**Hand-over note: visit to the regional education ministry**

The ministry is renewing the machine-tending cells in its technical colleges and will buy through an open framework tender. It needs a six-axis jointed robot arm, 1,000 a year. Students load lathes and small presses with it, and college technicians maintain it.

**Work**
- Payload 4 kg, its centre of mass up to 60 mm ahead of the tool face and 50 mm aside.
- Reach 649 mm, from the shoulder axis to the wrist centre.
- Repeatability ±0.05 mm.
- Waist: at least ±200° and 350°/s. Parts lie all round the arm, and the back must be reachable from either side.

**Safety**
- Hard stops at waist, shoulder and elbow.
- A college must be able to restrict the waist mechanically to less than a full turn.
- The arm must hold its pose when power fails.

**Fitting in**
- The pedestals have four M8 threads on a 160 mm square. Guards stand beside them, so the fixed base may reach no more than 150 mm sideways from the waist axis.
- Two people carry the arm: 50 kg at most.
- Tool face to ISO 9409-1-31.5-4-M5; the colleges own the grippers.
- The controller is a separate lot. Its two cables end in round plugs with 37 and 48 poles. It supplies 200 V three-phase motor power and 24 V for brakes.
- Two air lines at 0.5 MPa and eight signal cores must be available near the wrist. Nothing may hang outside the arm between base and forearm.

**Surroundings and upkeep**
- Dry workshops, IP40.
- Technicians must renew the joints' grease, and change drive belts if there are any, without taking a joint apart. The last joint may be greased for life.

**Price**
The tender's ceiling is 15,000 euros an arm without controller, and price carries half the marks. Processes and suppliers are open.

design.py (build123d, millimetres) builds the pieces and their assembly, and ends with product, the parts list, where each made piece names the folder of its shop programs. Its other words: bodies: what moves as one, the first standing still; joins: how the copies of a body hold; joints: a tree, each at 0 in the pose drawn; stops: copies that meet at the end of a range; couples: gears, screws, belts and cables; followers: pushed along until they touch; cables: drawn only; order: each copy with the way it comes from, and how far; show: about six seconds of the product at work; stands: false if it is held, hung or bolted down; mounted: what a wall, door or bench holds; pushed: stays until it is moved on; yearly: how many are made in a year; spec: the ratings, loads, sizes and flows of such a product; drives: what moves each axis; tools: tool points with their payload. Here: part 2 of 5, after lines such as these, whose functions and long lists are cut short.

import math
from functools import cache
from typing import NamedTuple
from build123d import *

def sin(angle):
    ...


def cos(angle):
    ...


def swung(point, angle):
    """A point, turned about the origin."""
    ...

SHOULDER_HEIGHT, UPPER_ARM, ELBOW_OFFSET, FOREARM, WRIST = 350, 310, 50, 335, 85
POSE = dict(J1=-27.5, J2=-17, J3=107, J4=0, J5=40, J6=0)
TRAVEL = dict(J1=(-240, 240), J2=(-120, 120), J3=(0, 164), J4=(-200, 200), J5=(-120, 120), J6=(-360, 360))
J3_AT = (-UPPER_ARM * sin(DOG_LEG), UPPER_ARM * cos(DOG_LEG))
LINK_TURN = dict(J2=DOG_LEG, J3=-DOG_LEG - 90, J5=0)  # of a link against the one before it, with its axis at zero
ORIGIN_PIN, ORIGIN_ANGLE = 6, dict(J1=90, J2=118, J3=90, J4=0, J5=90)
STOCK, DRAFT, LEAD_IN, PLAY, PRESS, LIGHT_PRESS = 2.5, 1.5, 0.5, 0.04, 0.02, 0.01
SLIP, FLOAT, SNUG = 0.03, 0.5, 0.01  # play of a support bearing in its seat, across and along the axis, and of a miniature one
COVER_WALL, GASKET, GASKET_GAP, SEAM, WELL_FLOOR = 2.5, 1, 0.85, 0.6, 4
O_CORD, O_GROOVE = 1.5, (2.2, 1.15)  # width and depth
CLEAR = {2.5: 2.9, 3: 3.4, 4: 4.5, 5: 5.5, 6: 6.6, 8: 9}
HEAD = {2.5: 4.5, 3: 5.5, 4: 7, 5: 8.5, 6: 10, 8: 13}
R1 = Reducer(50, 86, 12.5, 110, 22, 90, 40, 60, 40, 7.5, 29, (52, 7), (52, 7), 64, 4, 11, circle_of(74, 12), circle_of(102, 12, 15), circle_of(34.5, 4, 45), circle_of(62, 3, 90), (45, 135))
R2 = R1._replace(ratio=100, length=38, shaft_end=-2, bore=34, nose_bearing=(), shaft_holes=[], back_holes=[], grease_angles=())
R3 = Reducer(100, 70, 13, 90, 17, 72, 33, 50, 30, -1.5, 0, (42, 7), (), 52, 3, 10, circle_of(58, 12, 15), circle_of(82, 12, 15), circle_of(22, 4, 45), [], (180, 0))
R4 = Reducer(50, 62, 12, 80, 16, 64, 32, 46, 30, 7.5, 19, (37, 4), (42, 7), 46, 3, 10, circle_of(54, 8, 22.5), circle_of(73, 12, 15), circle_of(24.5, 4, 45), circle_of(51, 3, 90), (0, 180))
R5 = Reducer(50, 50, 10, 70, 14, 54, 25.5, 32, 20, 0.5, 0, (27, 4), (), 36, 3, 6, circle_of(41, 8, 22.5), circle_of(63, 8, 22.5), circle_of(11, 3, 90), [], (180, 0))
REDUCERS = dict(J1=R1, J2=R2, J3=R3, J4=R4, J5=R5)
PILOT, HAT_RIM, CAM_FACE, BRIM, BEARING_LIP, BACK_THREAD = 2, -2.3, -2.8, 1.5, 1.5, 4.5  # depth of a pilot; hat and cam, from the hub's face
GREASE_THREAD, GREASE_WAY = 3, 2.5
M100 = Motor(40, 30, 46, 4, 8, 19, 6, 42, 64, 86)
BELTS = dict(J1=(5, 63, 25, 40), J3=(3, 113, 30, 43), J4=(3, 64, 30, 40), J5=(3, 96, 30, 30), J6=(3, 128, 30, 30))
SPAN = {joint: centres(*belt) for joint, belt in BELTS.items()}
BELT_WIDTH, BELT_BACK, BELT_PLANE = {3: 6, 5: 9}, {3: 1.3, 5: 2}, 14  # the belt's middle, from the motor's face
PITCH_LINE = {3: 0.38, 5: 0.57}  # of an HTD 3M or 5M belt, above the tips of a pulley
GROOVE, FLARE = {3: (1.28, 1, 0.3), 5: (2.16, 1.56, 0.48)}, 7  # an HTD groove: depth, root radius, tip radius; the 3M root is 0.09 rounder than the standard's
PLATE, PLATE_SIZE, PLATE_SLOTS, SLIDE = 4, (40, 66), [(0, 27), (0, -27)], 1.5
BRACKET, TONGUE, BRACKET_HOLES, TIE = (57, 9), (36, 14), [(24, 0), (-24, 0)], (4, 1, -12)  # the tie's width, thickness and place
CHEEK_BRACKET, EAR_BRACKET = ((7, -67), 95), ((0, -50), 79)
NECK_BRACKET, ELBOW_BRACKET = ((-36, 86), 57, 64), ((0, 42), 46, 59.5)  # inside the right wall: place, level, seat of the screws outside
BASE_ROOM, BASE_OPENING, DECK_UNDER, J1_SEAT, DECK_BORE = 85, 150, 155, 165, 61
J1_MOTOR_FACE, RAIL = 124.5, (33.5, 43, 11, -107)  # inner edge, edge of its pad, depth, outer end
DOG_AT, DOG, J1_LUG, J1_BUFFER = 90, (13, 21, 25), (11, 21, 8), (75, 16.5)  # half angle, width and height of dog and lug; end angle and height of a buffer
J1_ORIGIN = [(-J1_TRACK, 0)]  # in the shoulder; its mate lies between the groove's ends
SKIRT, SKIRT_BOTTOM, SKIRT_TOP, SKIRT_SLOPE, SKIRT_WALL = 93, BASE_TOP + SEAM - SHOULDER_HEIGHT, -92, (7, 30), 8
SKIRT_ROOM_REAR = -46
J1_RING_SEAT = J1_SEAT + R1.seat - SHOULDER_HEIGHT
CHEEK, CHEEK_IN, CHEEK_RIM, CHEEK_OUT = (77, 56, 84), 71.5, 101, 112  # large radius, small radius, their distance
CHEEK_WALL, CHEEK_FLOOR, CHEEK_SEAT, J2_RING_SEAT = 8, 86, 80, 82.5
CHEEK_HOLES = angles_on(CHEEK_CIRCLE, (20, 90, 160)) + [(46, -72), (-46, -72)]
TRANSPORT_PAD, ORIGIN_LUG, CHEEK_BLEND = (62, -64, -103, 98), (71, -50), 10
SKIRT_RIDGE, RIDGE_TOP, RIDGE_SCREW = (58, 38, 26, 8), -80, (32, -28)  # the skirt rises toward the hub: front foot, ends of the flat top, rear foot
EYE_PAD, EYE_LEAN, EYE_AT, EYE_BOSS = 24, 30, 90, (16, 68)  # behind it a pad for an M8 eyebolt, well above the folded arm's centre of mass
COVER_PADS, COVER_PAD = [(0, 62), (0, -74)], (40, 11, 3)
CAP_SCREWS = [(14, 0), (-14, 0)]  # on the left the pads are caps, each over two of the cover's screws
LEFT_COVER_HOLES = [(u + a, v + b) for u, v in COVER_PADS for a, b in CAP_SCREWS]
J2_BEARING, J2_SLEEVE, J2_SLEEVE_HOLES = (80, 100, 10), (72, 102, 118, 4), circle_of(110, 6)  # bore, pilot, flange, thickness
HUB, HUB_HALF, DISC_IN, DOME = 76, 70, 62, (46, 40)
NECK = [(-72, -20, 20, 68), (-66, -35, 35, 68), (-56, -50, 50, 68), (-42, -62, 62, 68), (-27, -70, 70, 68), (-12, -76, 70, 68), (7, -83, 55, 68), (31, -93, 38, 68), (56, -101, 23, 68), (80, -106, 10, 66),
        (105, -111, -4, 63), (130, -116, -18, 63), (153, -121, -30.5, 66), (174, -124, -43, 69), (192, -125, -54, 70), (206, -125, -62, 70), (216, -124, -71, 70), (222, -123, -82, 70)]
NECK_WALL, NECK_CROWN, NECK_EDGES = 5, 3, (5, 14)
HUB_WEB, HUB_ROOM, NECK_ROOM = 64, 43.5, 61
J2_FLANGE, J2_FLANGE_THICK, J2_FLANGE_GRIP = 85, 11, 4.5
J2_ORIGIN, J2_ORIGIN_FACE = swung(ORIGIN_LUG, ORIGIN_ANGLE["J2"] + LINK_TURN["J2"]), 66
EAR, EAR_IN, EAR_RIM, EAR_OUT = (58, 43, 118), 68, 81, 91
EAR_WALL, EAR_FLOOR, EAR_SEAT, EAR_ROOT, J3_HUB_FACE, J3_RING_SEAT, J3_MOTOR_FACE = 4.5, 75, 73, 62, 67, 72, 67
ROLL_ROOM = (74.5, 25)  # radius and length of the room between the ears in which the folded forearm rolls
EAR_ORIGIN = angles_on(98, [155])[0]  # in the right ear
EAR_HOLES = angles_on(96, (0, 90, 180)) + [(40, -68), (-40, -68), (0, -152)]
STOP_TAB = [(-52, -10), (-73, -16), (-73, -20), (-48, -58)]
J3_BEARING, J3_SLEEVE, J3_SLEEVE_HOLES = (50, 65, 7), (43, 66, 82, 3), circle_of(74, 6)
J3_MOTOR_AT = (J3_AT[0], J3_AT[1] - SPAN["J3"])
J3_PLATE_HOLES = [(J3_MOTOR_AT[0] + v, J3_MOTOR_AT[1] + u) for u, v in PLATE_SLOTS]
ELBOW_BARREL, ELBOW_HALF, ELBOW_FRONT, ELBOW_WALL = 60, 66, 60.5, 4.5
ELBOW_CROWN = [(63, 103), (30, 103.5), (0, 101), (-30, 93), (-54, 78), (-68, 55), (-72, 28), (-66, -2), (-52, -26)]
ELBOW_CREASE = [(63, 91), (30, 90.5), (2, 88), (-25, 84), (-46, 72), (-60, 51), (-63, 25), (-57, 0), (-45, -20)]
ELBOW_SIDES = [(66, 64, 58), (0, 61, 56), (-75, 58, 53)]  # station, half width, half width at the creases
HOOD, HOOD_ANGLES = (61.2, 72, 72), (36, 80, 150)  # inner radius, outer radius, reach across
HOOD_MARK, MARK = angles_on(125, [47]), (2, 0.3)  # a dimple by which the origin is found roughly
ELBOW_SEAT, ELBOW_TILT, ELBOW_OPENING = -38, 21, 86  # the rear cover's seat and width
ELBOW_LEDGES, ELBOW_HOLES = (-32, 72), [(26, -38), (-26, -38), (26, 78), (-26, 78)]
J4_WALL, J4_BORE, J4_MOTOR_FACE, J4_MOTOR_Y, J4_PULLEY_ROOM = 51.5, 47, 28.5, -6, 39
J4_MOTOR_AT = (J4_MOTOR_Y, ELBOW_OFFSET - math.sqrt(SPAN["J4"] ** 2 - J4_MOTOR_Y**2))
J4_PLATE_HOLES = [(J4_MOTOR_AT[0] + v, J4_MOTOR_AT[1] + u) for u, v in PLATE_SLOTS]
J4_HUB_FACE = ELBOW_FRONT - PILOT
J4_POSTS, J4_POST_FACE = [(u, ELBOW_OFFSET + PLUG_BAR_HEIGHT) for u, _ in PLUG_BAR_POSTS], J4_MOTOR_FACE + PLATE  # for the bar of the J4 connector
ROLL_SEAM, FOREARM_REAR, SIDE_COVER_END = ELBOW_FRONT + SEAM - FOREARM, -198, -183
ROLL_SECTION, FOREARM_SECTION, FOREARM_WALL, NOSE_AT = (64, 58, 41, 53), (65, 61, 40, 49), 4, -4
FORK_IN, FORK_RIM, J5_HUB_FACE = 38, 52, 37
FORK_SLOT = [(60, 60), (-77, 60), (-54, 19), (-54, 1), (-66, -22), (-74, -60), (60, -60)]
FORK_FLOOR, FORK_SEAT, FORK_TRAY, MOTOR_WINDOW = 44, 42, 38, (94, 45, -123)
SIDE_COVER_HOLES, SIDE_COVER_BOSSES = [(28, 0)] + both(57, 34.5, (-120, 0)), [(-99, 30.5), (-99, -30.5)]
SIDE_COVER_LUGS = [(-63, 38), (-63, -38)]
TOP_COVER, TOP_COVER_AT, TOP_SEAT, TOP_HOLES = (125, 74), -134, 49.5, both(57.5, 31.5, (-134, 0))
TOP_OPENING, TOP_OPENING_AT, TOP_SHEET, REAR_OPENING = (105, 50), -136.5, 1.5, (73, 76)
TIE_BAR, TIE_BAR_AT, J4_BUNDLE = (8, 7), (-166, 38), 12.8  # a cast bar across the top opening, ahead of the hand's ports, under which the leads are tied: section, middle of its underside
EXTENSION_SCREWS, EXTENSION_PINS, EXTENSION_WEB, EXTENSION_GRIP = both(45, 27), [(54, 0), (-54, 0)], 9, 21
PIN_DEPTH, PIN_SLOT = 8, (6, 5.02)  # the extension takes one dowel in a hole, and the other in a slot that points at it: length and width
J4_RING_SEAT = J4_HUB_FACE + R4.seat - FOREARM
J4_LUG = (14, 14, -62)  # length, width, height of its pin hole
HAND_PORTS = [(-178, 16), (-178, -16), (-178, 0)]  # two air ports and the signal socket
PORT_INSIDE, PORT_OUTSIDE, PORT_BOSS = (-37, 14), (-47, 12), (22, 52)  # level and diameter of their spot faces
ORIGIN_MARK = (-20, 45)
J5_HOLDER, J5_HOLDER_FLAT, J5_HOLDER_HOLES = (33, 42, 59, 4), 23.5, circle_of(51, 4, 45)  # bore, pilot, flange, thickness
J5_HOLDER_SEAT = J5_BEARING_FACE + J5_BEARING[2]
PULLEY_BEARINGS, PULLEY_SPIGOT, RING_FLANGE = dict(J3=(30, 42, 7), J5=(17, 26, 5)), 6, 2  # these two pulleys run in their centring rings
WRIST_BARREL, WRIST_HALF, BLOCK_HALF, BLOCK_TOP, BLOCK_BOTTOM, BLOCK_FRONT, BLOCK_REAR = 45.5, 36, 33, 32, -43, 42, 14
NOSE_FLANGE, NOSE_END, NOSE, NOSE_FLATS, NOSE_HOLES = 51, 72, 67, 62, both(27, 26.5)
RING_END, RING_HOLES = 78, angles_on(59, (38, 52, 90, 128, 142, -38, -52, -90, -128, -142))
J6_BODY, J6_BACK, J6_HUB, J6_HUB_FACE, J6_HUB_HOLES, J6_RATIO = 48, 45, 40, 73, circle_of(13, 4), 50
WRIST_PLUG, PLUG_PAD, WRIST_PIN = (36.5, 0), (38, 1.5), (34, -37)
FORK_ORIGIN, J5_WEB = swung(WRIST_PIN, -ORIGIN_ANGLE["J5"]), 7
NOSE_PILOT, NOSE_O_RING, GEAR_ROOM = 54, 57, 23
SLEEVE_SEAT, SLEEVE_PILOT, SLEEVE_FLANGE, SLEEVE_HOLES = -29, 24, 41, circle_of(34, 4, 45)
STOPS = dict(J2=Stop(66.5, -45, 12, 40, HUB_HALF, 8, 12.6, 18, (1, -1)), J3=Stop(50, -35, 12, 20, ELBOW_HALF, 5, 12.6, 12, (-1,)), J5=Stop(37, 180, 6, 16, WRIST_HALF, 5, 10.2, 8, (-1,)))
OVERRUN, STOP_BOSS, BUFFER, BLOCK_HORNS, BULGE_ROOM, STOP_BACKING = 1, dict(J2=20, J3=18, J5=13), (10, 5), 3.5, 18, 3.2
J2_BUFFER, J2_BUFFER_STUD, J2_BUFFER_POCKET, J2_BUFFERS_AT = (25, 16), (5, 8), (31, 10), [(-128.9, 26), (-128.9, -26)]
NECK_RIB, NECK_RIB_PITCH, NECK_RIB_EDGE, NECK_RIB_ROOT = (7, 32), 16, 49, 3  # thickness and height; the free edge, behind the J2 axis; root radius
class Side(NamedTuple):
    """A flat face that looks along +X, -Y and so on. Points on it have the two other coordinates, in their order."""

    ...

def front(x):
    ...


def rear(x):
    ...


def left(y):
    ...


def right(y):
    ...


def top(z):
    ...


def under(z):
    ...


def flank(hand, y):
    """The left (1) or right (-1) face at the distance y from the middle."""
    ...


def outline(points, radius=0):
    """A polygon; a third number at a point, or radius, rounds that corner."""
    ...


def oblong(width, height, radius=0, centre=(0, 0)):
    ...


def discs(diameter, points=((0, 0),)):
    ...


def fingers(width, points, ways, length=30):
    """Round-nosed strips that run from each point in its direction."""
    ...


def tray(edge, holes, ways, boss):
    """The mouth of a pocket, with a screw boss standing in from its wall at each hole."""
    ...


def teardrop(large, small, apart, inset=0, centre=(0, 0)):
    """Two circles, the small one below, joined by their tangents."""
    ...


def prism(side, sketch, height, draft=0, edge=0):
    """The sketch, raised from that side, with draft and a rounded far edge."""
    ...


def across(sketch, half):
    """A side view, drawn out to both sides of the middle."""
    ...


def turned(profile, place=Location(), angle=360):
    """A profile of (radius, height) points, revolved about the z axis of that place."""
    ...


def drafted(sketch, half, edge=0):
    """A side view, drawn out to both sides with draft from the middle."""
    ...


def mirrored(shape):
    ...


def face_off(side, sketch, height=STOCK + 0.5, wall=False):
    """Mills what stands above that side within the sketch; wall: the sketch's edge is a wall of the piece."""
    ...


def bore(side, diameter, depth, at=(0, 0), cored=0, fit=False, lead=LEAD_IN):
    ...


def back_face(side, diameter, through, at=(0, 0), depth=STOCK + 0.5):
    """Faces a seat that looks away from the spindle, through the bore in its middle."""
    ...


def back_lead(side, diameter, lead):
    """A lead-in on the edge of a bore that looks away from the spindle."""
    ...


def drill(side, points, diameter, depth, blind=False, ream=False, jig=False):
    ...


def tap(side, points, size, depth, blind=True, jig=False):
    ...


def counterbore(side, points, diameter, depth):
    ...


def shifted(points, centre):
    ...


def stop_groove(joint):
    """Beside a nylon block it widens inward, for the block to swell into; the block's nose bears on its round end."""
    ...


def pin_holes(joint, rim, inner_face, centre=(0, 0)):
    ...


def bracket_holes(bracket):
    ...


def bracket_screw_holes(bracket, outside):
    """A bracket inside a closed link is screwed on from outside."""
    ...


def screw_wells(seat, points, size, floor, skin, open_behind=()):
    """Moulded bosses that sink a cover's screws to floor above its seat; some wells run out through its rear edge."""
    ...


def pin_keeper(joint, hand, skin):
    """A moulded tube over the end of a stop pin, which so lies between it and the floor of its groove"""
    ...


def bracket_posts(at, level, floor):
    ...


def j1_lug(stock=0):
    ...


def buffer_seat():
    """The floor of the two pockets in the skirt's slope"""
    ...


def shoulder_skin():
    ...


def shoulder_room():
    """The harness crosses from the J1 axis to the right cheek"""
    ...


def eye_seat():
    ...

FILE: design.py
@cache
def make_shoulder():
    web, left_web = CHEEK_SEAT - CHEEK_IN, J2_RING_SEAT - CHEEK_IN
    with BuildPart() as p:
        add(shoulder_skin())
        add(shoulder_room(), mode=Mode.SUBTRACT)
        face_off(under(SKIRT_BOTTOM - J1_LUG[2]), j1_lug(STOCK + 1))
        face_off(under(SKIRT_BOTTOM), j1_lug(19) - j1_lug(), J1_LUG[2], wall=True)
        face_off(under(SKIRT_BOTTOM), discs(2 * SKIRT + 24) - discs(R1.back - 10) - j1_lug(), wall=True)
        bore(under(SKIRT_BOTTOM), R1.ring + 2, J1_RING_SEAT - SKIRT_BOTTOM, cored=R1.back - 2 * STOCK, lead=0)
        bore(under(J1_RING_SEAT), R1.back, 10.5, cored=R1.back - 2 * STOCK, fit=True)
        for blind in (False, True):
            tap(under(J1_RING_SEAT), [at for at in R1.ring_holes if (at[0] < SKIRT_ROOM_REAR) == blind], 4, 10, blind)
        tap(buffer_seat(), J2_BUFFERS_AT, J2_BUFFER_STUD[0], J2_BUFFER_STUD[1] + 1.5, jig=True)
        drill(under(SKIRT_BOTTOM), J1_ORIGIN, ORIGIN_PIN, 24, ream=True)
        tap(eye_seat(), [(0, EYE_AT), (0, -EYE_AT)], 8, 19, blind=False, jig=True)
        tap(top(RIDGE_TOP), [RIDGE_SCREW], 4, SKIRT_WALL, blind=False, jig=True)
        for hand in (1, -1):
            face_off(flank(hand, CHEEK_RIM), teardrop(*CHEEK, -1) - teardrop(*CHEEK, 22))
        face_off(left(CHEEK_RIM), discs(13, LEFT_COVER_HOLES[2:]))
        pin_holes("J2", CHEEK_RIM, CHEEK_IN)
        bore(left(CHEEK_FLOOR), R2.ring, CHEEK_FLOOR - J2_RING_SEAT, cored=R2.hub - 3, fit=True)
        bore(left(J2_RING_SEAT), R2.hub + 2, left_web + 0.5, cored=R2.hub - 3, lead=0)
        tap(left(J2_RING_SEAT), R2.ring_holes, 4, left_web, blind=False)
        tap(left(CHEEK_RIM), LEFT_COVER_HOLES, 4, 9)
        drill(left(CHEEK_IN + 8), [ORIGIN_LUG], ORIGIN_PIN, 8, ream=True, jig=True)
        bore(right(-CHEEK_RIM), J2_SLEEVE[2] + 0.6, CHEEK_RIM - CHEEK_FLOOR, cored=J2_SLEEVE[2] - 8, lead=0)
        bore(right(-CHEEK_FLOOR), J2_SLEEVE[2] + 0.6, CHEEK_FLOOR - CHEEK_SEAT, cored=J2_SLEEVE[1] - 2 * STOCK, lead=0)
        bore(right(-CHEEK_SEAT), J2_SLEEVE[1], web + 0.5, cored=J2_SLEEVE[1] - 2 * STOCK, fit=True)
        tap(right(-CHEEK_SEAT), J2_SLEEVE_HOLES, 4, web, blind=False)
        tap(right(-CHEEK_RIM), CHEEK_HOLES, 5, 10.5)
        tap(right(-CHEEK_BRACKET[1]), shifted(BRACKET_HOLES, CHEEK_BRACKET[0]), 3, 6)
    return p.part


def cheek_cover_body(inset=0, pads=COVER_PADS):
    length, width, rise = COVER_PAD
    with BuildPart() as p:
        add(prism(left(CHEEK_RIM - bool(inset)), teardrop(*CHEEK, 0.5 + inset), CHEEK_OUT - CHEEK_RIM - inset + bool(inset), DRAFT, 4.5 - inset))
        for at in pads:
            add(prism(left(CHEEK_OUT - inset - 1), oblong(length - 2 * inset, width - 2 * inset, 4.5 - inset, at), rise + 1, 5, 0 if inset else 1.5))
    return p.part


@cache
def make_left_shoulder_cover():
    """Screwed from outside, to reach the J2 reducer's ring screws, nipple and drain; two caps hide its screws"""
    with BuildPart() as p:
        add(cheek_cover_body(0, ()))
        add(cheek_cover_body(COVER_WALL, ()), mode=Mode.SUBTRACT)
        screw_wells(left(CHEEK_RIM), LEFT_COVER_HOLES, 4, 3, cheek_cover_body(0, ()))
        pin_keeper("J2", 1, cheek_cover_body(0, ()))
    return p.part


@cache
def make_screw_cap():
    """One of the left cover's raised pads; its two soft, hollow pegs stick in the wells of the screws."""
    length, width, rise = COVER_PAD
    with BuildPart() as p:
        add(prism(top(0), oblong(length, width, 4.5), rise, 5, 1.5))
        add(prism(under(0), discs(HEAD[4] + 1.3, CAP_SCREWS) - discs(4.5, CAP_SCREWS), 3.5, 1))
    return p.part


@cache
def make_right_shoulder_cover():
    """Screwed from outside, to reach the harness"""
    with BuildPart() as p:
        add(cheek_cover_body())
        add(cheek_cover_body(COVER_WALL), mode=Mode.SUBTRACT)
        screw_wells(left(CHEEK_RIM), CHEEK_HOLES, 5, 3, cheek_cover_body())
        pin_keeper("J2", -1, cheek_cover_body())
    return p.part


# Upper arm


def neck_section(z, back, face, half, inset):
    with BuildSketch() as s:
        with BuildLine():
            ahead = ThreePointArc((face - NECK_CROWN, -half), (face, 0), (face - NECK_CROWN, half))
            behind = ThreePointArc((back + NECK_CROWN, half), (back, 0), (back + NECK_CROWN, -half))
            Line(ahead @ 1, behind @ 0)
            Line(behind @ 1, ahead @ 0)
        make_face()
        fillet(s.vertices().group_by(Axis.X)[-1], max(NECK_EDGES[0] - inset, 3))
        fillet(s.vertices().filter_by(lambda v: abs(v.X - back - NECK_CROWN) < 0.01), NECK_EDGES[1] - inset)
    return Pos(0, 0, z) * s.sketch


def inset_line(points, inset):
    """The points of a smooth line, moved to its left."""
    ways = [(Vector(*points[min(k + 1, len(points) - 1)]) - Vector(*points[max(k - 1, 0)])).normalized() for k in range(len(points))]
    return [(p[0] - inset * w.Y, p[1] + inset * w.X) for p, w in zip(points, ways)]


def neck(inset=0):
    """Hub, scoop and neck as one loft, less the room that the elbow's back needs when the arm is stretched."""
    rows = NECK
    if inset:
        lean = lambda k, i: math.hypot(1, (NECK[k + 1][i] - NECK[k - 1][i]) / (NECK[k + 1][0] - NECK[k - 1][0]))
        rows = [(max(z, NECK[0][0] + 9), a + inset * lean(k, 1), b - inset * lean(k, 2), min(h - inset, NECK_ROOM)) for k, (z, a, b, h) in enumerate(NECK[:-1]) if k]
    with BuildSketch() as swept:
        with BuildLine():
            back = Spline(inset_line(ELBOW_CROWN[2:], -3 - inset))
            Polyline(back @ 1, (0, 0), back @ 0)
        make_face()
    with BuildPart() as p:
        loft([neck_section(*row, inset) for row in rows])
        add(across(Pos(*J3_AT) * Rot(0, 0, POSE["J3"] + 2) * swept.sketch, 75), mode=Mode.SUBTRACT)
    return p.part


def ear_tray():
    return tray(teardrop(*EAR, EAR_WALL), EAR_HOLES, (14, 90, 166, -7, 187, 270), 11)


@cache
def arm_skin():
    with BuildSketch() as dome:
        with BuildLine():
            Polyline((DOME[0], DOME[1]), (0, DOME[1]), (0, HUB_HALF + STOCK), (HUB - 0.3, HUB_HALF + STOCK), (HUB, DISC_IN))
            RadiusArc((HUB, DISC_IN), DOME, 70)
        make_face()
    with BuildPart() as ear:
        add(prism(left(EAR_IN), teardrop(*EAR, 0, J3_AT), EAR_RIM + STOCK - EAR_IN, 1))
        add(prism(left(EAR_ROOT), discs(2 * EAR[1] - 3, [(J3_AT[0], J3_AT[1] - EAR[2])]), EAR_IN - EAR_ROOT))
    with BuildPart() as p:
        add(neck())
        add([*mirrored(turned(dome.sketch, left(0).place())), *mirrored(ear.part)])
        folded = Pos(J3_AT[0], 0, J3_AT[1]) * Rot(0, TRAVEL["J3"][1] + LINK_TURN["J3"], 0)
        add(folded * prism(front(ELBOW_FRONT - 5), discs(2 * ROLL_ROOM[0], [(0, ELBOW_OFFSET)]), ROLL_ROOM[1]), mode=Mode.SUBTRACT)
        add(prism(left(EAR_IN), outline(shifted(STOP_TAB, J3_AT), 1), EAR_RIM - 1 - EAR_IN, DRAFT))
        add(prism(right(EAR_IN), discs(R3.hub, [J3_AT]), EAR_IN - J3_HUB_FACE + STOCK))
        add(mirrored(prism(left(EAR_RIM + STOCK), Pos(*J3_AT) * ear_tray(), EAR_FLOOR - EAR_RIM - STOCK, DRAFT)), mode=Mode.SUBTRACT)
        add(bracket_posts(shifted([EAR_BRACKET[0]], J3_AT)[0], EAR_BRACKET[1], EAR_FLOOR))
        pin_boss = fingers(STOP_BOSS["J3"], [STOPS["J3"].at], [0], 2.5) - discs(J3_SLEEVE[2] + 2.5)
        add(prism(right(-EAR_FLOOR), Pos(*J3_AT) * pin_boss, EAR_RIM + STOCK - EAR_FLOOR, DRAFT))
    return p.part


def neck_ribs():
    """Two cross ribs carry the blow of the J2 buffers from the neck's back to its sides"""
    (thick, height), level = NECK_RIB, -J2_BUFFERS_AT[0][0]
    tilt = 90 + SKIRT_SLOPE[1] + TRAVEL["J2"][0] + LINK_TURN["J2"] - 2 * OVERRUN
    with BuildPart() as p:
        for hand in (1, -1):
            section = oblong(height, thick, 2, (-NECK_RIB_EDGE - height / 2, level + hand * NECK_RIB_PITCH / 2))
            add(mirrored(prism(left(0), Rot(0, 0, tilt) * section, NECK_ROOM + 1, -1)))
    return p.part


@cache
def arm_room():
    """The hollow of hub and neck, and the cored bores and windows"""
    with BuildPart() as p:
        add(neck(NECK_WALL))
        add(neck_ribs(), mode=Mode.SUBTRACT)
        fillet(p.edges(Select.NEW), NECK_RIB_ROOT)
        add(prism(left(0.3 - NECK_ROOM), discs(2 * HUB_ROOM), 2 * NECK_ROOM - 0.6))
        add(prism(right(3 + J2_BEARING[2] - HUB_HALF), discs(J2_BEARING[1] + 14), 20), mode=Mode.SUBTRACT)
        add(prism(right(-NECK_BRACKET[1]), discs(10, bracket_holes(NECK_BRACKET)), 10), mode=Mode.SUBTRACT)
        add(prism(left(J2_ORIGIN_FACE - 13), discs(15, [J2_ORIGIN]), 13), mode=Mode.SUBTRACT)
        add(mirrored(prism(left(STOPS["J2"].floor - STOP_BACKING), discs(2 * HUB + 2) - discs(2 * HUB_ROOM + 14), 10)), mode=Mode.SUBTRACT)
        add(prism(right(-50), discs(2 * HUB_ROOM + 2), HUB_HALF + STOCK - 49))
        add(prism(left(50), discs(R2.recess - 2 * STOCK), HUB_HALF + STOCK - 49))
        add(mirrored(prism(left(50), oblong(M100.frame + 3, M100.frame + 6, 4, J3_MOTOR_AT), EAR_FLOOR - 49)))
        add(prism(left(60), discs(R3.recess - 2 * STOCK, [J3_AT]), EAR_FLOOR - 59))
        add(prism(right(-60), discs(J3_SLEEVE[1] - 2 * STOCK, [J3_AT]), EAR_FLOOR - 59))
    return p.part


@cache
def make_upper_arm():
    bearing_in, bearing_out, bearing_width = J2_BEARING
    with BuildPart() as p:
        add(arm_skin())
        add(arm_room(), mode=Mode.SUBTRACT)
        for hand in (1, -1):
            face_off(flank(hand, HUB_HALF), discs(2 * HUB + 2) - discs(R2.recess - 10))
            face_off(flank(hand, EAR_RIM), teardrop(*EAR, -1, J3_AT) - teardrop(*EAR, 18, J3_AT))
            tap(flank(hand, EAR_RIM), shifted(EAR_HOLES, J3_AT), 4, 8, jig=True)
        bore(left(HUB_HALF), R2.recess, HUB_HALF - NECK_ROOM + 0.5, cored=R2.recess - 2 * STOCK, fit=True)
        back_face(right(HUB_WEB), J2_FLANGE + 1, R2.recess, depth=HUB_WEB - NECK_ROOM + 0.5)
        back_lead(right(HUB_WEB), R2.recess, 1)  # for the motor flange's O-ring
        drill(left(HUB_HALF), R2.hub_holes, CLEAR[4], HUB_HALF - HUB_WEB)
        drill(left(J2_ORIGIN_FACE), [J2_ORIGIN], ORIGIN_PIN, 8, blind=True, ream=True, jig=True)
        bore(left(EAR_FLOOR), R3.hub, EAR_FLOOR - J3_RING_SEAT, J3_AT, R3.recess - 2 * STOCK, lead=0)
        bore(left(J3_RING_SEAT), R3.recess, J3_RING_SEAT - J3_HUB_FACE + STOCK + 0.5, J3_AT, R3.recess - 2 * STOCK, fit=True)
        back_face(right(J3_HUB_FACE), R3.hub + 2, R3.recess, J3_AT)
        drill(left(J3_RING_SEAT), shifted(R3.hub_holes, J3_AT), CLEAR[3], J3_RING_SEAT - J3_HUB_FACE, jig=True)
        tap(left(J3_RING_SEAT), shifted(R3.grease_holes, J3_AT), GREASE_THREAD, J3_RING_SEAT - J3_HUB_FACE, blind=False, jig=True)
        face_off(left(J3_MOTOR_FACE), oblong(PLATE_SIZE[1] + 1, PLATE_SIZE[0] + 2 * SLIDE + 1, 7.5, J3_MOTOR_AT), EAR_RIM - J3_MOTOR_FACE, wall=True)
        tap(left(J3_MOTOR_FACE), J3_PLATE_HOLES[:1], 4, J3_MOTOR_FACE - NECK_ROOM + 2, blind=False, jig=True)
        tap(left(J3_MOTOR_FACE), J3_PLATE_HOLES[1:], 4, 7.5, jig=True)
        bore(right(-HUB_HALF), bearing_out, bearing_width + FLOAT, cored=2 * HUB_ROOM + 2, fit=True)
        bore(right(bearing_width + FLOAT - HUB_HALF), bearing_out - 6, 3, cored=2 * HUB_ROOM + 2, lead=0)
        bore(right(-EAR_FLOOR), J3_SLEEVE[2] + 0.6, EAR_FLOOR - EAR_SEAT, J3_AT, J3_SLEEVE[1] - 2 * STOCK, lead=0)
        bore(right(-EAR_SEAT), J3_SLEEVE[1], EAR_SEAT - EAR_IN + 0.5, J3_AT, J3_SLEEVE[1] - 2 * STOCK, fit=True)
        tap(right(-EAR_SEAT), shifted(J3_SLEEVE_HOLES, J3_AT), 3, EAR_SEAT - EAR_IN, blind=False)
        tap(right(-EAR_BRACKET[1]), shifted(shifted(BRACKET_HOLES, EAR_BRACKET[0]), J3_AT), 3, 6)
        stop_groove("J2")
        pin_holes("J3", EAR_RIM, EAR_IN, J3_AT)
        drill(right(-EAR_FLOOR), shifted([EAR_ORIGIN], J3_AT), ORIGIN_PIN, EAR_FLOOR - EAR_IN, ream=True, jig=True)
        bracket_screw_holes(NECK_BRACKET, NECK_BRACKET[2] + 2)
    return p.part


def ear_cover_body(inset=0):
    seat = EAR_RIM + GASKET_GAP - bool(inset)
    return prism(left(seat), teardrop(*EAR, 0.3 + 1.5 * inset), EAR_OUT - inset - seat, 3, 1 if inset else 3)


@cache
def make_upper_arm_cover():
    with BuildPart() as p:
        add(ear_cover_body())
        add(ear_cover_body(COVER_WALL), mode=Mode.SUBTRACT)
        screw_wells(left(EAR_RIM + GASKET_GAP), EAR_HOLES, 4, WELL_FLOOR, ear_cover_body())
        pin_keeper("J3", -1, ear_cover_body())
    return p.part


def gasket(outside, inside, holes):
    with BuildPart() as p:
        with BuildSketch():
            add(outside)
            add(inside, mode=Mode.SUBTRACT)
            add(discs(CLEAR[4], holes), mode=Mode.SUBTRACT)
        extrude(amount=GASKET)
    return p.part


@cache
def make_upper_arm_gasket():
    return gasket(teardrop(*EAR, 0.6), ear_tray(), EAR_HOLES)


# Elbow


def crowned(half, crease, height, crown, inset=0, middle=0):
    """The section of the forearm: four crowned faces that meet in creases."""
    a, b = crease - inset, height - inset
    with BuildSketch() as s:
        with BuildLine():
            for hand in (1, -1):
                ThreePointArc((hand * a, middle - hand * b), (hand * (half - inset), middle), (hand * a, middle + hand * b))
                ThreePointArc((hand * a, middle + hand * b), (0, middle + hand * (crown - inset)), (-hand * a, middle + hand * b))
        make_face()
        fillet(s.vertices(), 2)
    return s.sketch

@cache
def elbow_body(inset=0):
    """The crowned back, lofted from crease to crease, between crowned sides that narrow toward the rear."""
    height, crown = ROLL_SECTION[2:]
    end, profiles = J4_WALL - STOCK if inset > COVER_WALL else ELBOW_FRONT + STOCK, []
    for y in (-70, 0, 70):
        fall = (y / ROLL_SECTION[1]) ** 2
        line = inset_line([(a + (c - a) * fall, b + (d - b) * fall) for (a, b), (c, d) in zip(ELBOW_CROWN, ELBOW_CREASE)], inset)
        low = ELBOW_OFFSET - crown + (crown - height) * fall + inset
        with BuildSketch() as s:
            with BuildLine():
                back = Spline([(70, line[0][1]), *line[1:]])
                Polyline(back @ 1, (20, low), (70, low), back @ 0)
            make_face()
        profiles.append(left(y).plane * s.sketch)
    with BuildPart() as sides:
        for x, half, crease in ELBOW_SIDES:
            with BuildSketch(Plane.YZ.offset(x)):
                with BuildLine():
                    drop = (half - crease) * (60 / height) ** 2
                    arcs = [ThreePointArc((h * (half - inset - drop), ELBOW_OFFSET - 60), (h * (half - inset), ELBOW_OFFSET), (h * (half - inset - drop), ELBOW_OFFSET + 60)) for h in (1, -1)]
                    Line(arcs[0] @ 1, arcs[1] @ 1)
                    Polyline(arcs[0] @ 0, (half - inset - drop - 5, -40), (inset + drop + 5 - half, -40), arcs[1] @ 0)
                make_face()
        loft()
    with BuildPart() as p:
        loft(profiles)
        add(sides.part, mode=Mode.INTERSECT)
        add(prism(front(end), oblong(300, 300), 40), mode=Mode.SUBTRACT)
    return p.part


def elbow_barrel(radius, start, end):
    lean = sin(1.1)
    return turned([(0, start), (radius + start * lean, start), (radius, 0), (radius - end * lean, end), (0, end)], left(0).place() * Rot(0, 0, 90))


def elbow_seat():
    return Side("-X", ELBOW_SEAT, ELBOW_TILT)


@cache
def elbow_skin():
    inner, outer, reach = HOOD
    start, stop, end = HOOD_ANGLES
    with BuildPart() as p:
        add(elbow_body())
        add(elbow_barrel(ELBOW_BARREL, -ELBOW_HALF - STOCK, ELBOW_HALF + STOCK))
        add(mirrored(turned([(50, 48), (outer, 48), (outer - 1, 56), (inner - 3, ELBOW_HALF - 0.5), (50, ELBOW_HALF - 0.5)], left(0).place(turn=-end), end - start - 2)))
        add(turned([(52, 50), (outer + 1, 50), (outer, 61), (inner + 4, reach), (52, reach)], left(0).place(turn=-stop), stop - start))
        add(drafted(oblong(12, 22, 2, (ELBOW_FRONT + STOCK - 6, ELBOW_OFFSET + J4_LUG[2] + 4)), J4_LUG[1] / 2))  # faces the lug of J4's origin pin
    return p.part


@cache
def elbow_room():
    """The hollow with its posts for the J4 motor plate, the rear opening and the cored bores"""
    low, high = ELBOW_LEDGES
    seat, ring_seat = elbow_seat(), J3_HUB_FACE - R3.seat
    with BuildPart() as p:
        add(elbow_body(ELBOW_WALL))
        add(elbow_barrel(ELBOW_BARREL - ELBOW_WALL, 3 + J3_BEARING[2] - ELBOW_HALF, 50))
        add(prism(left(ring_seat - 4), discs(2 * ELBOW_BARREL - 6), 50), mode=Mode.SUBTRACT)
        add(prism(front(J4_WALL - STOCK), oblong(200, 200), 20), mode=Mode.SUBTRACT)
        add(prism(rear(J4_WALL), discs(J4_PULLEY_ROOM, [J4_MOTOR_AT]) - discs(R4.hub - 2, [(0, ELBOW_OFFSET)]), STOCK + 1))
        add(prism(right(-ELBOW_BRACKET[1]), discs(10, bracket_holes(ELBOW_BRACKET)), 20), mode=Mode.SUBTRACT)
        for v in (low - 20, high + 20):
            add(prism(seat.above(-9), oblong(140, 40, 0, (0, v)), 9 + STOCK), mode=Mode.SUBTRACT)
        add(prism(front(J4_POST_FACE - STOCK), discs(12, J4_POSTS) + [oblong(12, 22, 3, at) for at in J4_PLATE_HOLES], 25), mode=Mode.SUBTRACT)
        add(prism(seat.above(STOCK), oblong(ELBOW_OPENING, 170, 0, (0, 22)), 50))
        add(prism(seat.above(-3), oblong(ELBOW_OPENING, high - low, 0, (0, (high + low) / 2)), 10))
        add([prism(left(ring_seat - 8), discs(R3.ring + 2) & oblong(100, R3.ring - 1), 50), prism(left(ring_seat - 4), discs(R3.ring + 6), 46)], mode=Mode.SUBTRACT)
        add(turned([(0, 20), (R3.back / 2 - STOCK, 20), (R3.back / 2 - STOCK, ring_seat + STOCK), (R3.ring / 2 - 2, ring_seat + STOCK), (R3.ring / 2 - 2, ELBOW_HALF + STOCK + 1), (0, ELBOW_HALF + STOCK + 1)], left(0).place()))
        add(prism(right(-45), discs(J3_BEARING[1] - 10), ELBOW_HALF + STOCK - 44))
        add(prism(front(45), discs(J4_BORE - 2 * STOCK, [(0, ELBOW_OFFSET)]), ELBOW_FRONT + STOCK - 44))
    return p.part


@cache
def make_elbow():
    axis, ring_seat, seat = (0, ELBOW_OFFSET), J3_HUB_FACE - R3.seat, elbow_seat()
    with BuildPart() as p:
        add(elbow_skin())
        add(elbow_room(), mode=Mode.SUBTRACT)
        bore(left(HOOD[2]), 2 * HOOD[0], HOOD[2] - ELBOW_HALF, cored=R3.ring - 4, lead=0)
        bore(left(ELBOW_HALF), R3.ring + 1, ELBOW_HALF - ring_seat, cored=R3.back - 2 * STOCK, lead=0)
        bore(left(ring_seat), R3.back, 8.5, cored=R3.back - 2 * STOCK, fit=True)
        tap(left(ring_seat), R3.ring_holes, 3, 8, blind=False, jig=True)
        face_off(right(-ELBOW_HALF), discs(2 * ELBOW_BARREL) - discs(J3_BEARING[1] - 14))
        bore(right(-ELBOW_HALF), J3_BEARING[1], J3_BEARING[2] + FLOAT, cored=J3_BEARING[1] - 10, fit=True)
        bore(right(J3_BEARING[2] + FLOAT - ELBOW_HALF), J3_BEARING[1] - 5, 3, cored=J3_BEARING[1] - 10, lead=0)
        stop_groove("J3")
        drill(right(-ELBOW_HALF), [swung(EAR_ORIGIN, ORIGIN_ANGLE["J3"] + LINK_TURN["J3"])], ORIGIN_PIN, 6, blind=True, ream=True)
        bracket_screw_holes(ELBOW_BRACKET, ELBOW_HALF)
        drill(left(HOOD[2]), HOOD_MARK, *MARK, blind=True, jig=True)
        face_off(front(ELBOW_FRONT), oblong(134, 128, 10, (0, ELBOW_OFFSET - 8)) - discs(J4_BORE - 10, [axis]))
        drill(front(ELBOW_FRONT), [(0, ELBOW_OFFSET + J4_LUG[2])], ORIGIN_PIN, 6, blind=True, ream=True)
        bore(front(ELBOW_FRONT), R4.hub, PILOT, axis, J4_BORE - 2 * STOCK, fit=True)
        bore(front(J4_HUB_FACE), J4_BORE, J4_HUB_FACE - J4_WALL + STOCK + 0.5, axis, J4_BORE - 2 * STOCK, lead=0)
        back_face(rear(J4_WALL), R4.hub, J4_BORE, axis)
        drill(front(J4_HUB_FACE), shifted(R4.hub_holes, axis), CLEAR[3], J4_HUB_FACE - J4_WALL)
        tap(front(J4_HUB_FACE), shifted(R4.grease_holes, axis), GREASE_THREAD, J4_HUB_FACE - J4_WALL, blind=False, jig=True)
        for y, z in J4_PLATE_HOLES:
            face_off(rear(J4_POST_FACE), oblong(18.4, 30, 9.1, (y - 2 * (y > 0), z)), wall=True)
        face_off(rear(J4_POST_FACE), discs(18.4, J4_POSTS), wall=True)
        tap(rear(J4_POST_FACE), J4_PLATE_HOLES + J4_POSTS, 4, 8, jig=True)
        half, (low, high) = ELBOW_OPENING / 2 - 0.2, ELBOW_LEDGES
        face_off(seat, outline([(-half, low - 28), (half, low - 28), (half, low + 2), (-half, low + 14)], 5.1), wall=True)
        face_off(seat, oblong(2 * half, 34, 5.1, (0, high + 11)), wall=True)
        tap(seat, ELBOW_HOLES, 3, 6, jig=True)
    return p.part


@cache
def elbow_cover_body(inset=0):
    with BuildPart() as p:
        add(elbow_body(inset))
        add(elbow_barrel(ELBOW_BARREL - inset, -50, 50))
        add(prism(elbow_seat().above(-bool(inset)), oblong(ELBOW_OPENING - 2 * SEAM - 2 * inset, 220, 0, (0, 20)), 60, 0.7), mode=Mode.INTERSECT)
    return p.part


@cache
def make_elbow_cover():
    with BuildPart() as p:
        add(elbow_cover_body())
        add(elbow_cover_body(COVER_WALL), mode=Mode.SUBTRACT)
        screw_wells(elbow_seat(), ELBOW_HOLES, 3, 3, elbow_cover_body())
        add(prism(left(J3_HUB_FACE - R3.seat - 8.5), discs(R3.ring + 16), 24), mode=Mode.SUBTRACT)
    return p.part


# Forearm


def extension_body(inset=0):
    with BuildPart() as p:
        loft([front(ROLL_SEAM - STOCK - bool(inset)).plane * crowned(*ROLL_SECTION, inset), front(FOREARM_REAR + STOCK + bool(inset)).plane * crowned(*FOREARM_SECTION, inset)], ruled=True)
    return p.part


@cache
def extension_skin():
    length, width, pin = J4_LUG
    with BuildPart() as p:
        add(extension_body())
        add(prism(front(ROLL_SEAM), outline([(-width / 2, -50), (-width / 2, pin - 6, 4), (width / 2, pin - 6, 4), (width / 2, -50)]), length))
    return p.part


@cache
def extension_room():
    """Two pockets either side of the reducer's web, and posts for screws and dowels"""
    with BuildSketch() as posts:
        for y, z in EXTENSION_SCREWS:
            add(oblong(30, 30, 7.5, (y + math.copysign(7.5, y), z + math.copysign(7.5, z))))
        for y, z in EXTENSION_PINS:
            add(oblong(24, 11, 5, (y + math.copysign(6.5, y), z)))
    with BuildPart() as p:
        add(extension_body(FOREARM_WALL))
        add(prism(front(J4_RING_SEAT - STOCK), oblong(200, 200) - discs(R4.back - 2 * STOCK), EXTENSION_WEB + STOCK), mode=Mode.SUBTRACT)
        add(prism(front(J4_RING_SEAT), posts.sketch, 70), mode=Mode.SUBTRACT)
    return p.part


def pin_slot(stock=0):
    with BuildSketch() as s, Locations(EXTENSION_PINS[1]):
        SlotOverall(*[size - 2 * stock for size in PIN_SLOT])
    return s.sketch


@cache
def make_forearm_extension():
    web = rear(J4_RING_SEAT - STOCK)
    with BuildPart() as p:
        add(extension_skin())
        add(extension_room(), mode=Mode.SUBTRACT)
        face_off(rear(ROLL_SEAM), crowned(*ROLL_SECTION, -1) - crowned(*ROLL_SECTION, 6))
        bore(web, R4.ring + 1, STOCK, cored=R4.back - 2 * STOCK, lead=0)
        bore(rear(J4_RING_SEAT), R4.back, EXTENSION_WEB + 0.5, cored=R4.back - 2 * STOCK, fit=True)
        tap(rear(J4_RING_SEAT), R4.ring_holes, 3, EXTENSION_WEB, blind=False, jig=True)
        counterbore(web, EXTENSION_SCREWS, 10, FOREARM_REAR - EXTENSION_GRIP - web.level)
        drill(rear(ROLL_SEAM), [(0, J4_LUG[2])], ORIGIN_PIN, J4_LUG[0], ream=True)
        face_off(front(FOREARM_REAR), crowned(*FOREARM_SECTION, -1) - oblong(70, 76, 8))
        drill(front(FOREARM_REAR), EXTENSION_SCREWS, CLEAR[5], EXTENSION_GRIP)
        drill(front(FOREARM_REAR), EXTENSION_PINS[:1], 5, PIN_DEPTH, blind=True, ream=True)
        face_off(front(FOREARM_REAR - PIN_DEPTH), pin_slot(), PIN_DEPTH, wall=True)
    return p.part


@cache
def forearm_body(inset=0):
    """The crowned section runs forward and turns round the nose."""
    section = crowned(*FOREARM_SECTION, inset)
    with BuildPart() as p:
        add(prism(front(FOREARM_REAR - STOCK), section, NOSE_AT - FOREARM_REAR + STOCK))
        revolve(front(NOSE_AT).plane * (section & oblong(200, 100, 0, (0, 50))), Axis((NOSE_AT, 0, 0), (0, 1, 0)), 180)
    return p.part


def fork_outline(half, end):
    with BuildSketch() as s:
        with BuildLine():
            Polyline((NOSE_AT, half), (end, half), (end, -half), (NOSE_AT, -half))
            ThreePointArc((NOSE_AT, -half), (NOSE_AT + half, 0), (NOSE_AT, half))
        make_face()
    return s.sketch


def fork_tray():
    return tray(fork_outline(FORK_TRAY, SIDE_COVER_END + 5), SIDE_COVER_HOLES, (0, 90, 135, 225, 270), 10)


@cache
def forearm_skin():
    with BuildPart() as p:
        add(forearm_body())
        add(prism(top(40), oblong(*TOP_COVER, 4, (TOP_COVER_AT, 0)), TOP_SEAT + STOCK - 40))
        add(mirrored(prism(left(FORK_RIM + STOCK), oblong(300, 200, 0, (SIDE_COVER_END + 152, 0)), 20, -DRAFT)), mode=Mode.SUBTRACT)
        add(mirrored(prism(left(FORK_RIM + STOCK), fork_tray(), FORK_FLOOR - FORK_RIM - STOCK, DRAFT)), mode=Mode.SUBTRACT)
        add(across(outline(FORK_SLOT), FORK_IN), mode=Mode.SUBTRACT)
        add(prism(right(FORK_IN), discs(R5.hub), FORK_IN - J5_HUB_FACE + STOCK))
        add(prism(right(-FORK_FLOOR), discs(J5_HOLDER[2] + 1), J5_HOLDER_SEAT + STOCK - FORK_FLOOR, 5))
        add(prism(right(-FORK_FLOOR), discs(STOP_BOSS["J5"], [STOPS["J5"].at]), STOPS["J5"].seat + STOCK - FORK_FLOOR, 3))
    return p.part


@cache
def forearm_room():
    """The motor room, its windows and the cored bores"""
    back, high = FOREARM_REAR + 8, TOP_SEAT - 7.5
    with BuildPart() as p:
        add(across(outline([(back, high), (-83, high), (-83, 34), (-69, 34), (-60, 16), (-60, 4), (-72, -20), (-77, -high), (back, -high)], 2), FORK_IN - 1))
        add(prism(top(-high - 1), oblong(PORT_BOSS[0] + 5, PORT_BOSS[1], 5, (back + PORT_BOSS[0] / 2 - 2.5, 0)), high + 1 + PORT_INSIDE[0] + STOCK), mode=Mode.SUBTRACT)
        add(across(oblong(*MOTOR_WINDOW[:2], 4, (MOTOR_WINDOW[2], 0)), FORK_FLOOR + 1))
        add(prism(top(high - 1), oblong(*TOP_OPENING, 6, (TOP_OPENING_AT, 0)), TOP_SEAT + STOCK - high + 2))
        add(prism(rear(back + 1), oblong(*REAR_OPENING, 12), back - FOREARM_REAR + STOCK + 2))
        add(across(oblong(*TIE_BAR, 2, (TIE_BAR_AT[0], TIE_BAR_AT[1] + TIE_BAR[1] / 2)), TOP_OPENING[1] / 2 + 4), mode=Mode.SUBTRACT)
        add(prism(left(30), discs(R5.recess - 2 * STOCK), FORK_FLOOR - 29))
        add(prism(right(-30), discs(J5_HOLDER[1] - 2 * STOCK), FORK_FLOOR - 26))
    return p.part


def holder_room():
    with BuildSketch() as s:
        Circle(J5_HOLDER[2] / 2 + 1.5)
        add(oblong(20, 80, 0, (J5_HOLDER_FLAT + 10.5, 0)), mode=Mode.SUBTRACT)
        fillet(s.vertices().group_by(Axis.X)[-1], 9.1)
    return s.sketch


@cache
def make_forearm():
    with BuildPart() as p:
        add(forearm_skin())
        add(forearm_room(), mode=Mode.SUBTRACT)
        for hand, joint in ((1, "J5"), (-1, "J6")):
            face_off(flank(hand, FORK_RIM), oblong(30, 116, 9.5, (SIDE_COVER_END + 15, 0)), 14, wall=True)
            face_off(flank(hand, FORK_RIM), oblong(220, 96, 24, (SIDE_COVER_END + 120, 0)) - oblong(120, 40, 0, (-60, 0)))
            tap(flank(hand, FORK_RIM), SIDE_COVER_HOLES, 4, 7)
            face_off(flank(hand, FORK_SEAT), oblong(PLATE_SIZE[0] + 2 * SLIDE + 1, PLATE_SIZE[1] + 1, 7.5, (-SPAN[joint], 0)), FORK_RIM - FORK_SEAT, wall=True)
            tap(flank(hand, FORK_SEAT), shifted(PLATE_SLOTS, (-SPAN[joint], 0)), 4, FORK_SEAT - FORK_IN + 1, blind=False)
        bore(left(FORK_RIM), R5.hub - 1, FORK_RIM - FORK_SEAT, cored=R5.recess - 2 * STOCK, lead=0)
        bore(left(FORK_SEAT), R5.recess, FORK_SEAT - J5_HUB_FACE + STOCK + 0.5, cored=R5.recess - 2 * STOCK, fit=True)
        back_face(right(J5_HUB_FACE), R5.hub + 1, R5.recess)
        drill(left(FORK_SEAT), R5.hub_holes, CLEAR[3], FORK_SEAT - J5_HUB_FACE)
        tap(left(FORK_SEAT), R5.grease_holes, GREASE_THREAD, FORK_SEAT - J5_HUB_FACE, blind=False, jig=True)
        drill(left(FORK_FLOOR), [FORK_ORIGIN], ORIGIN_PIN, FORK_FLOOR - FORK_IN, ream=True, jig=True)
        face_off(right(-J5_HOLDER_SEAT), holder_room(), FORK_RIM - J5_HOLDER_SEAT, wall=True)
        bore(right(-J5_HOLDER_SEAT), J5_HOLDER[1], J5_HOLDER_SEAT + 0.5 - FORK_IN, cored=J5_HOLDER[1] - 2 * STOCK, fit=True)
        tap(right(-J5_HOLDER_SEAT), J5_HOLDER_HOLES, 3, J5_HOLDER_SEAT - FORK_IN, blind=False)
        face_off(right(-STOPS["J5"].seat), discs(STOP_BOSS["J5"] + 2, [STOPS["J5"].at]), wall=True)
        tap(right(-STOPS["J5"].seat), [STOPS["J5"].at], STOPS["J5"].pin, STOPS["J5"].seat - FORK_IN, blind=False, jig=True)
        face_off(top(TOP_SEAT), oblong(TOP_COVER[0] + 2, TOP_COVER[1] + 2, 4, (TOP_COVER_AT, 0)) - oblong(TOP_OPENING[0] - 4, TOP_OPENING[1] - 4, 6, (TOP_OPENING_AT, 0)))
        tap(top(TOP_SEAT), TOP_HOLES, 4, 8)
        drill(top(FOREARM_SECTION[3] - 3), [ORIGIN_MARK], 3, 4, blind=True, jig=True)
        counterbore(top(PORT_INSIDE[0] + STOCK), HAND_PORTS, PORT_INSIDE[1], STOCK)
        counterbore(under(-FOREARM_SECTION[3]), HAND_PORTS, PORT_OUTSIDE[1], FOREARM_SECTION[3] + PORT_OUTSIDE[0])
        tap(under(PORT_OUTSIDE[0]), HAND_PORTS[:2], 5, PORT_INSIDE[0] - PORT_OUTSIDE[0], blind=False)
        tap(under(PORT_OUTSIDE[0]), HAND_PORTS[2:], 8, PORT_INSIDE[0] - PORT_OUTSIDE[0], blind=False)
        face_off(rear(FOREARM_REAR), crowned(*FOREARM_SECTION, -1) - oblong(58, 64, 12))
        tap(rear(FOREARM_REAR), EXTENSION_SCREWS, 5, 11)
        drill(rear(FOREARM_REAR), EXTENSION_PINS, 5, PIN_DEPTH, blind=True, ream=True)
    return p.part


@cache
def side_cover_body(inset=0):
    with BuildPart() as p:
        add(forearm_body(inset))
        add(prism(left(FORK_RIM + GASKET_GAP - bool(inset)), oblong(300, 200, 0, (SIDE_COVER_END + SEAM + inset + 150, 0)), 20, DRAFT), mode=Mode.INTERSECT)
        if not inset:
            add(prism(left(FORK_RIM + GASKET_GAP), discs(14, SIDE_COVER_LUGS), 6, 5, 2))
            add(prism(left(FOREARM_SECTION[1] + 0.5), discs(11, SIDE_COVER_BOSSES), 3.8, 8, 1))
    return p.part


@cache
def make_forearm_cover():
    with BuildPart() as p:
        add(side_cover_body())
        add(side_cover_body(COVER_WALL), mode=Mode.SUBTRACT)
        screw_wells(left(FORK_RIM + GASKET_GAP), SIDE_COVER_HOLES, 4, WELL_FLOOR, side_cover_body(), SIDE_COVER_HOLES[2:4])
        add(prism(left(FOREARM_SECTION[1] + 1), discs(3.3, SIDE_COVER_BOSSES), 4, -1), mode=Mode.SUBTRACT)
    return p.part


@cache
def make_forearm_gasket():
    return gasket(fork_outline(FORK_TRAY + 4, SIDE_COVER_END + SEAM), fork_tray(), SIDE_COVER_HOLES)


def flat(sketch, holes, thickness):
    with BuildPart() as p:
        with BuildSketch():
            add(sketch)
            add(holes, mode=Mode.SUBTRACT)
        extrude(amount=thickness)
    return p.part


@cache
def make_top_cover():
    return flat(oblong(*TOP_COVER, 4, (TOP_COVER_AT, 0)), discs(CLEAR[4], TOP_HOLES), TOP_SHEET)


# Wrist


@cache
def wrist_skin():
    with BuildPart() as p:
        add(drafted(discs(2 * WRIST_BARREL + 1) & oblong(100, 100, 0, (BLOCK_FRONT + STOCK - 50.5, 0)), WRIST_HALF + STOCK))
        add(drafted(outline([(BLOCK_REAR, BLOCK_TOP + 0.5), (BLOCK_FRONT + STOCK, BLOCK_TOP + 0.5, 1.5), (BLOCK_FRONT + STOCK, BLOCK_BOTTOM - 0.5, 1.5), (BLOCK_REAR + 6, BLOCK_BOTTOM - 0.5, 2), (BLOCK_REAR, -30)]), BLOCK_HALF))
        add(drafted(oblong(20, 6, 1, (BLOCK_FRONT + STOCK - 10, BLOCK_TOP + PLUG_PAD[1] - 2.5)), PLUG_PAD[0] / 2))
    return p.part


@cache
def wrist_room():
    """The gear room and the cored bores"""
    ring_seat = J5_HUB_FACE - R5.seat
    with BuildPart() as p:
        add(prism(left(SLEEVE_SEAT + 8), discs(2 * WRIST_BARREL - 12) & oblong(100, 100, 0, (-18, 0)), ring_seat - J5_WEB - 8 - SLEEVE_SEAT))
        add(prism(left(SLEEVE_SEAT + 8), oblong(22, 56, 5, (21, -8)), ring_seat - J5_WEB - 8 - SLEEVE_SEAT))
        add(turned([(0, -WRIST_HALF - STOCK - 1), (SLEEVE_FLANGE / 2 - 2, -WRIST_HALF - STOCK - 1), (SLEEVE_FLANGE / 2 - 2, SLEEVE_SEAT - STOCK), (SLEEVE_PILOT / 2 - STOCK, SLEEVE_SEAT - STOCK), (SLEEVE_PILOT / 2 - STOCK, 0),
                    (R5.back / 2 - STOCK, 0), (R5.back / 2 - STOCK, ring_seat + STOCK), (R5.ring / 2 - 2, ring_seat + STOCK), (R5.ring / 2 - 2, WRIST_HALF + STOCK + 1), (0, WRIST_HALF + STOCK + 1)], left(0).place()))
    return p.part


@cache
def make_wrist_housing():
    ring_seat = J5_HUB_FACE - R5.seat
    with BuildPart() as p:
        add(wrist_skin())
        add(wrist_room(), mode=Mode.SUBTRACT)
        for hand in (1, -1):
            face_off(flank(hand, WRIST_HALF), discs(2 * WRIST_BARREL + 2) - discs(R5.ring - 8 if hand > 0 else SLEEVE_FLANGE - 8))
        bore(left(WRIST_HALF), R5.ring, WRIST_HALF - ring_seat, cored=R5.back - 2 * STOCK, fit=True)
        bore(left(ring_seat), R5.back + 0.6, J5_WEB + 0.5, cored=R5.back - 2 * STOCK, lead=0)
        tap(left(ring_seat), R5.ring_holes, 3, J5_WEB, blind=False, jig=True)
        drill(left(BLOCK_HALF), [WRIST_PIN], ORIGIN_PIN, 8, blind=True, ream=True)
        stop_groove("J5")
        bore(right(-WRIST_HALF), SLEEVE_FLANGE + 1, WRIST_HALF + SLEEVE_SEAT, cored=SLEEVE_PILOT - 2 * STOCK, lead=0)
        bore(right(SLEEVE_SEAT), SLEEVE_PILOT, 8.5, cored=SLEEVE_PILOT - 2 * STOCK, fit=True)
        tap(right(SLEEVE_SEAT), SLEEVE_HOLES, 3, 8, blind=False)
        face_off(front(BLOCK_FRONT), oblong(2 * WRIST_HALF + 2, BLOCK_TOP - BLOCK_BOTTOM + 6, 4, (0, (BLOCK_TOP + BLOCK_BOTTOM) / 2)))
        bore(front(BLOCK_FRONT), NOSE_PILOT, PILOT + 0.5, fit=True)
        bore(front(BLOCK_FRONT - PILOT - 0.5), GEAR_ROOM, 14, lead=0)
        tap(front(BLOCK_FRONT), NOSE_HOLES, 4, 8)
        tap(top(BLOCK_TOP + PLUG_PAD[1] + 0.5), [WRIST_PLUG], 5, 8, jig=True)
        tap(under(-WRIST_BARREL - 0.5), [(0, 0)], 6, 7.5, blind=False, jig=True)  # open while the gear room is filled, to vent it and let the old grease out
        drill(top(BLOCK_TOP - 7), [WRIST_PLUG], 4.2, BLOCK_TOP - 7 - GEAR_ROOM / 2 + 1, jig=True)  # grease passage
    return p.part


def nose_outline():
    return discs(NOSE) & oblong(NOSE_FLATS, 100)


def nose_flange():
    return oblong(2 * BLOCK_HALF, BLOCK_TOP - BLOCK_BOTTOM, 3, (0, (BLOCK_TOP + BLOCK_BOTTOM) / 2))


@cache
def make_wrist_nose():
    with BuildPart() as p:
        add(prism(front(BLOCK_FRONT), nose_flange(), NOSE_FLANGE - BLOCK_FRONT))
        add(prism(front(NOSE_FLANGE), nose_outline(), NOSE_END - NOSE_FLANGE))
        add(prism(rear(BLOCK_FRONT), discs(NOSE_PILOT - PLAY), PILOT))
        bore(front(NOSE_END), J6_BODY, NOSE_END - BLOCK_FRONT + PILOT + 0.5, fit=True)
        tap(front(NOSE_END), RING_HOLES, 3, 8)
        drill(rear(BLOCK_FRONT), NOSE_HOLES, CLEAR[4], NOSE_FLANGE - BLOCK_FRONT)
        face_off(rear(BLOCK_FRONT + O_GROOVE[1]), discs(NOSE_O_RING + 2 * O_GROOVE[0]) - discs(NOSE_O_RING), O_GROOVE[1], wall=True)
    return p.part


# Turned pieces and plates of the drives. Their z axis points out of the joint.


def tip_radius(pitch, teeth):
    return round(pitch * teeth / math.pi / 2 - PITCH_LINE[pitch], 2)


@cache
def toothed(pitch, teeth):
    """The section of an HTD pulley: round roots, flared flanks and rounded tips. One groove lies on +x."""
    (depth, root, crest), tip = GROOVE[pitch], tip_radius(pitch, teeth)
    middle = tip - depth + root
    foot = (middle - root * sin(FLARE), root * cos(FLARE))
    mouth = (foot[0] + depth * cos(FLARE), foot[1] + depth * sin(FLARE))
    with BuildSketch() as groove:
        with BuildLine():
            ThreePointArc(foot, (tip - depth, 0), (foot[0], -foot[1]))
            Polyline((foot[0], -foot[1]), (mouth[0], -mouth[1]), mouth, foot)
        make_face()
    with BuildSketch() as s:
        Circle(tip)
        with PolarLocations(0, teeth):
            add(groove.sketch, mode=Mode.SUBTRACT)
        fillet(s.vertices().filter_by(lambda v: math.hypot(v.X, v.Y) > tip - 0.01), crest)
    return s.sketch


# Reducer pulleys: the belt's middle beyond the end of the wave generator
PULLEYS = dict(J1=J1_SEAT - R1.shaft_end - J1_MOTOR_FACE - BELT_PLANE, J3=J3_MOTOR_FACE + BELT_PLANE - J3_HUB_FACE - R3.shaft_end,
               J4=J4_HUB_FACE - R4.shaft_end - J4_MOTOR_FACE - BELT_PLANE, J5=FORK_SEAT + BELT_PLANE - J5_HUB_FACE - R5.shaft_end)


def hub_radius(joint):
    """Of a pulley, and of the collar on the wave generator that faces it across a bearing."""
    return PULLEY_BEARINGS.get(joint, [REDUCERS[joint].shaft])[0] / 2 + 1.5


def pulley_sizes(joint):
    """Tip radius, hub radius, start and end of the teeth, radius of the counterbore."""
    middle, (pitch, _, _, teeth) = PULLEYS[joint], BELTS[joint]
    half = BELT_WIDTH[pitch] / 2 + 0.75
    return tip_radius(pitch, teeth), hub_radius(joint), middle - half, middle + half, round(math.hypot(*REDUCERS[joint].shaft_holes[0]) + 3.25, 2)


def journal_pulley_profile(joint):
    """Its hub is the journal of a ball bearing, which it holds against the wave generator; a spigot centres the two."""
    (tip, hub, start, end, well), (inside, _, width) = pulley_sizes(joint), PULLEY_BEARINGS[joint]
    journal, spigot = (inside + LIGHT_PRESS) / 2, (PULLEY_SPIGOT - PLAY) / 2
    return ([(tip, end), (tip, start), (hub, start), (hub, width), (journal, width), (journal, 0.3), (journal - 0.3, 0), (spigot, 0), (spigot, 0.3 - PILOT), (spigot - 0.3, -PILOT)],
            [(well, end), (well, start + 1), (0, start + 1), (0, -PILOT)])


def pulley_profile(joint):
    if joint in PULLEY_BEARINGS:
        return journal_pulley_profile(joint)
    (tip, hub, start, end, well), seat, inside = pulley_sizes(joint), REDUCERS[joint].shaft / 2, REDUCERS[joint].bore / 2
    return [(tip, end), (tip, start), (hub, start), (hub, -PILOT)], [(well, end), (well, start + 1), (inside, start + 1), (inside, 0), (seat, 0), (seat, 0.3 - PILOT), (seat + 0.3, -PILOT)]


def reducer_pulley(joint):
    (pitch, _, _, teeth), (tip, _, start, end, _) = BELTS[joint], pulley_sizes(joint)
    with BuildPart() as p:
        add(ring_of(pulley_profile(joint)))
        add(prism(top(start), discs(2 * tip + 2) - toothed(pitch, teeth), end - start), mode=Mode.SUBTRACT)
        drill(top(start + 1), REDUCERS[joint].shaft_holes, CLEAR[3], start + 1)
    return p.part


@cache
def make_j1_pulley():
    return reducer_pulley("J1")


@cache
def make_j3_pulley():
    return reducer_pulley("J3")


@cache
def make_j4_pulley():
    return reducer_pulley("J4")


@cache
def make_j5_pulley():
    return reducer_pulley("J5")
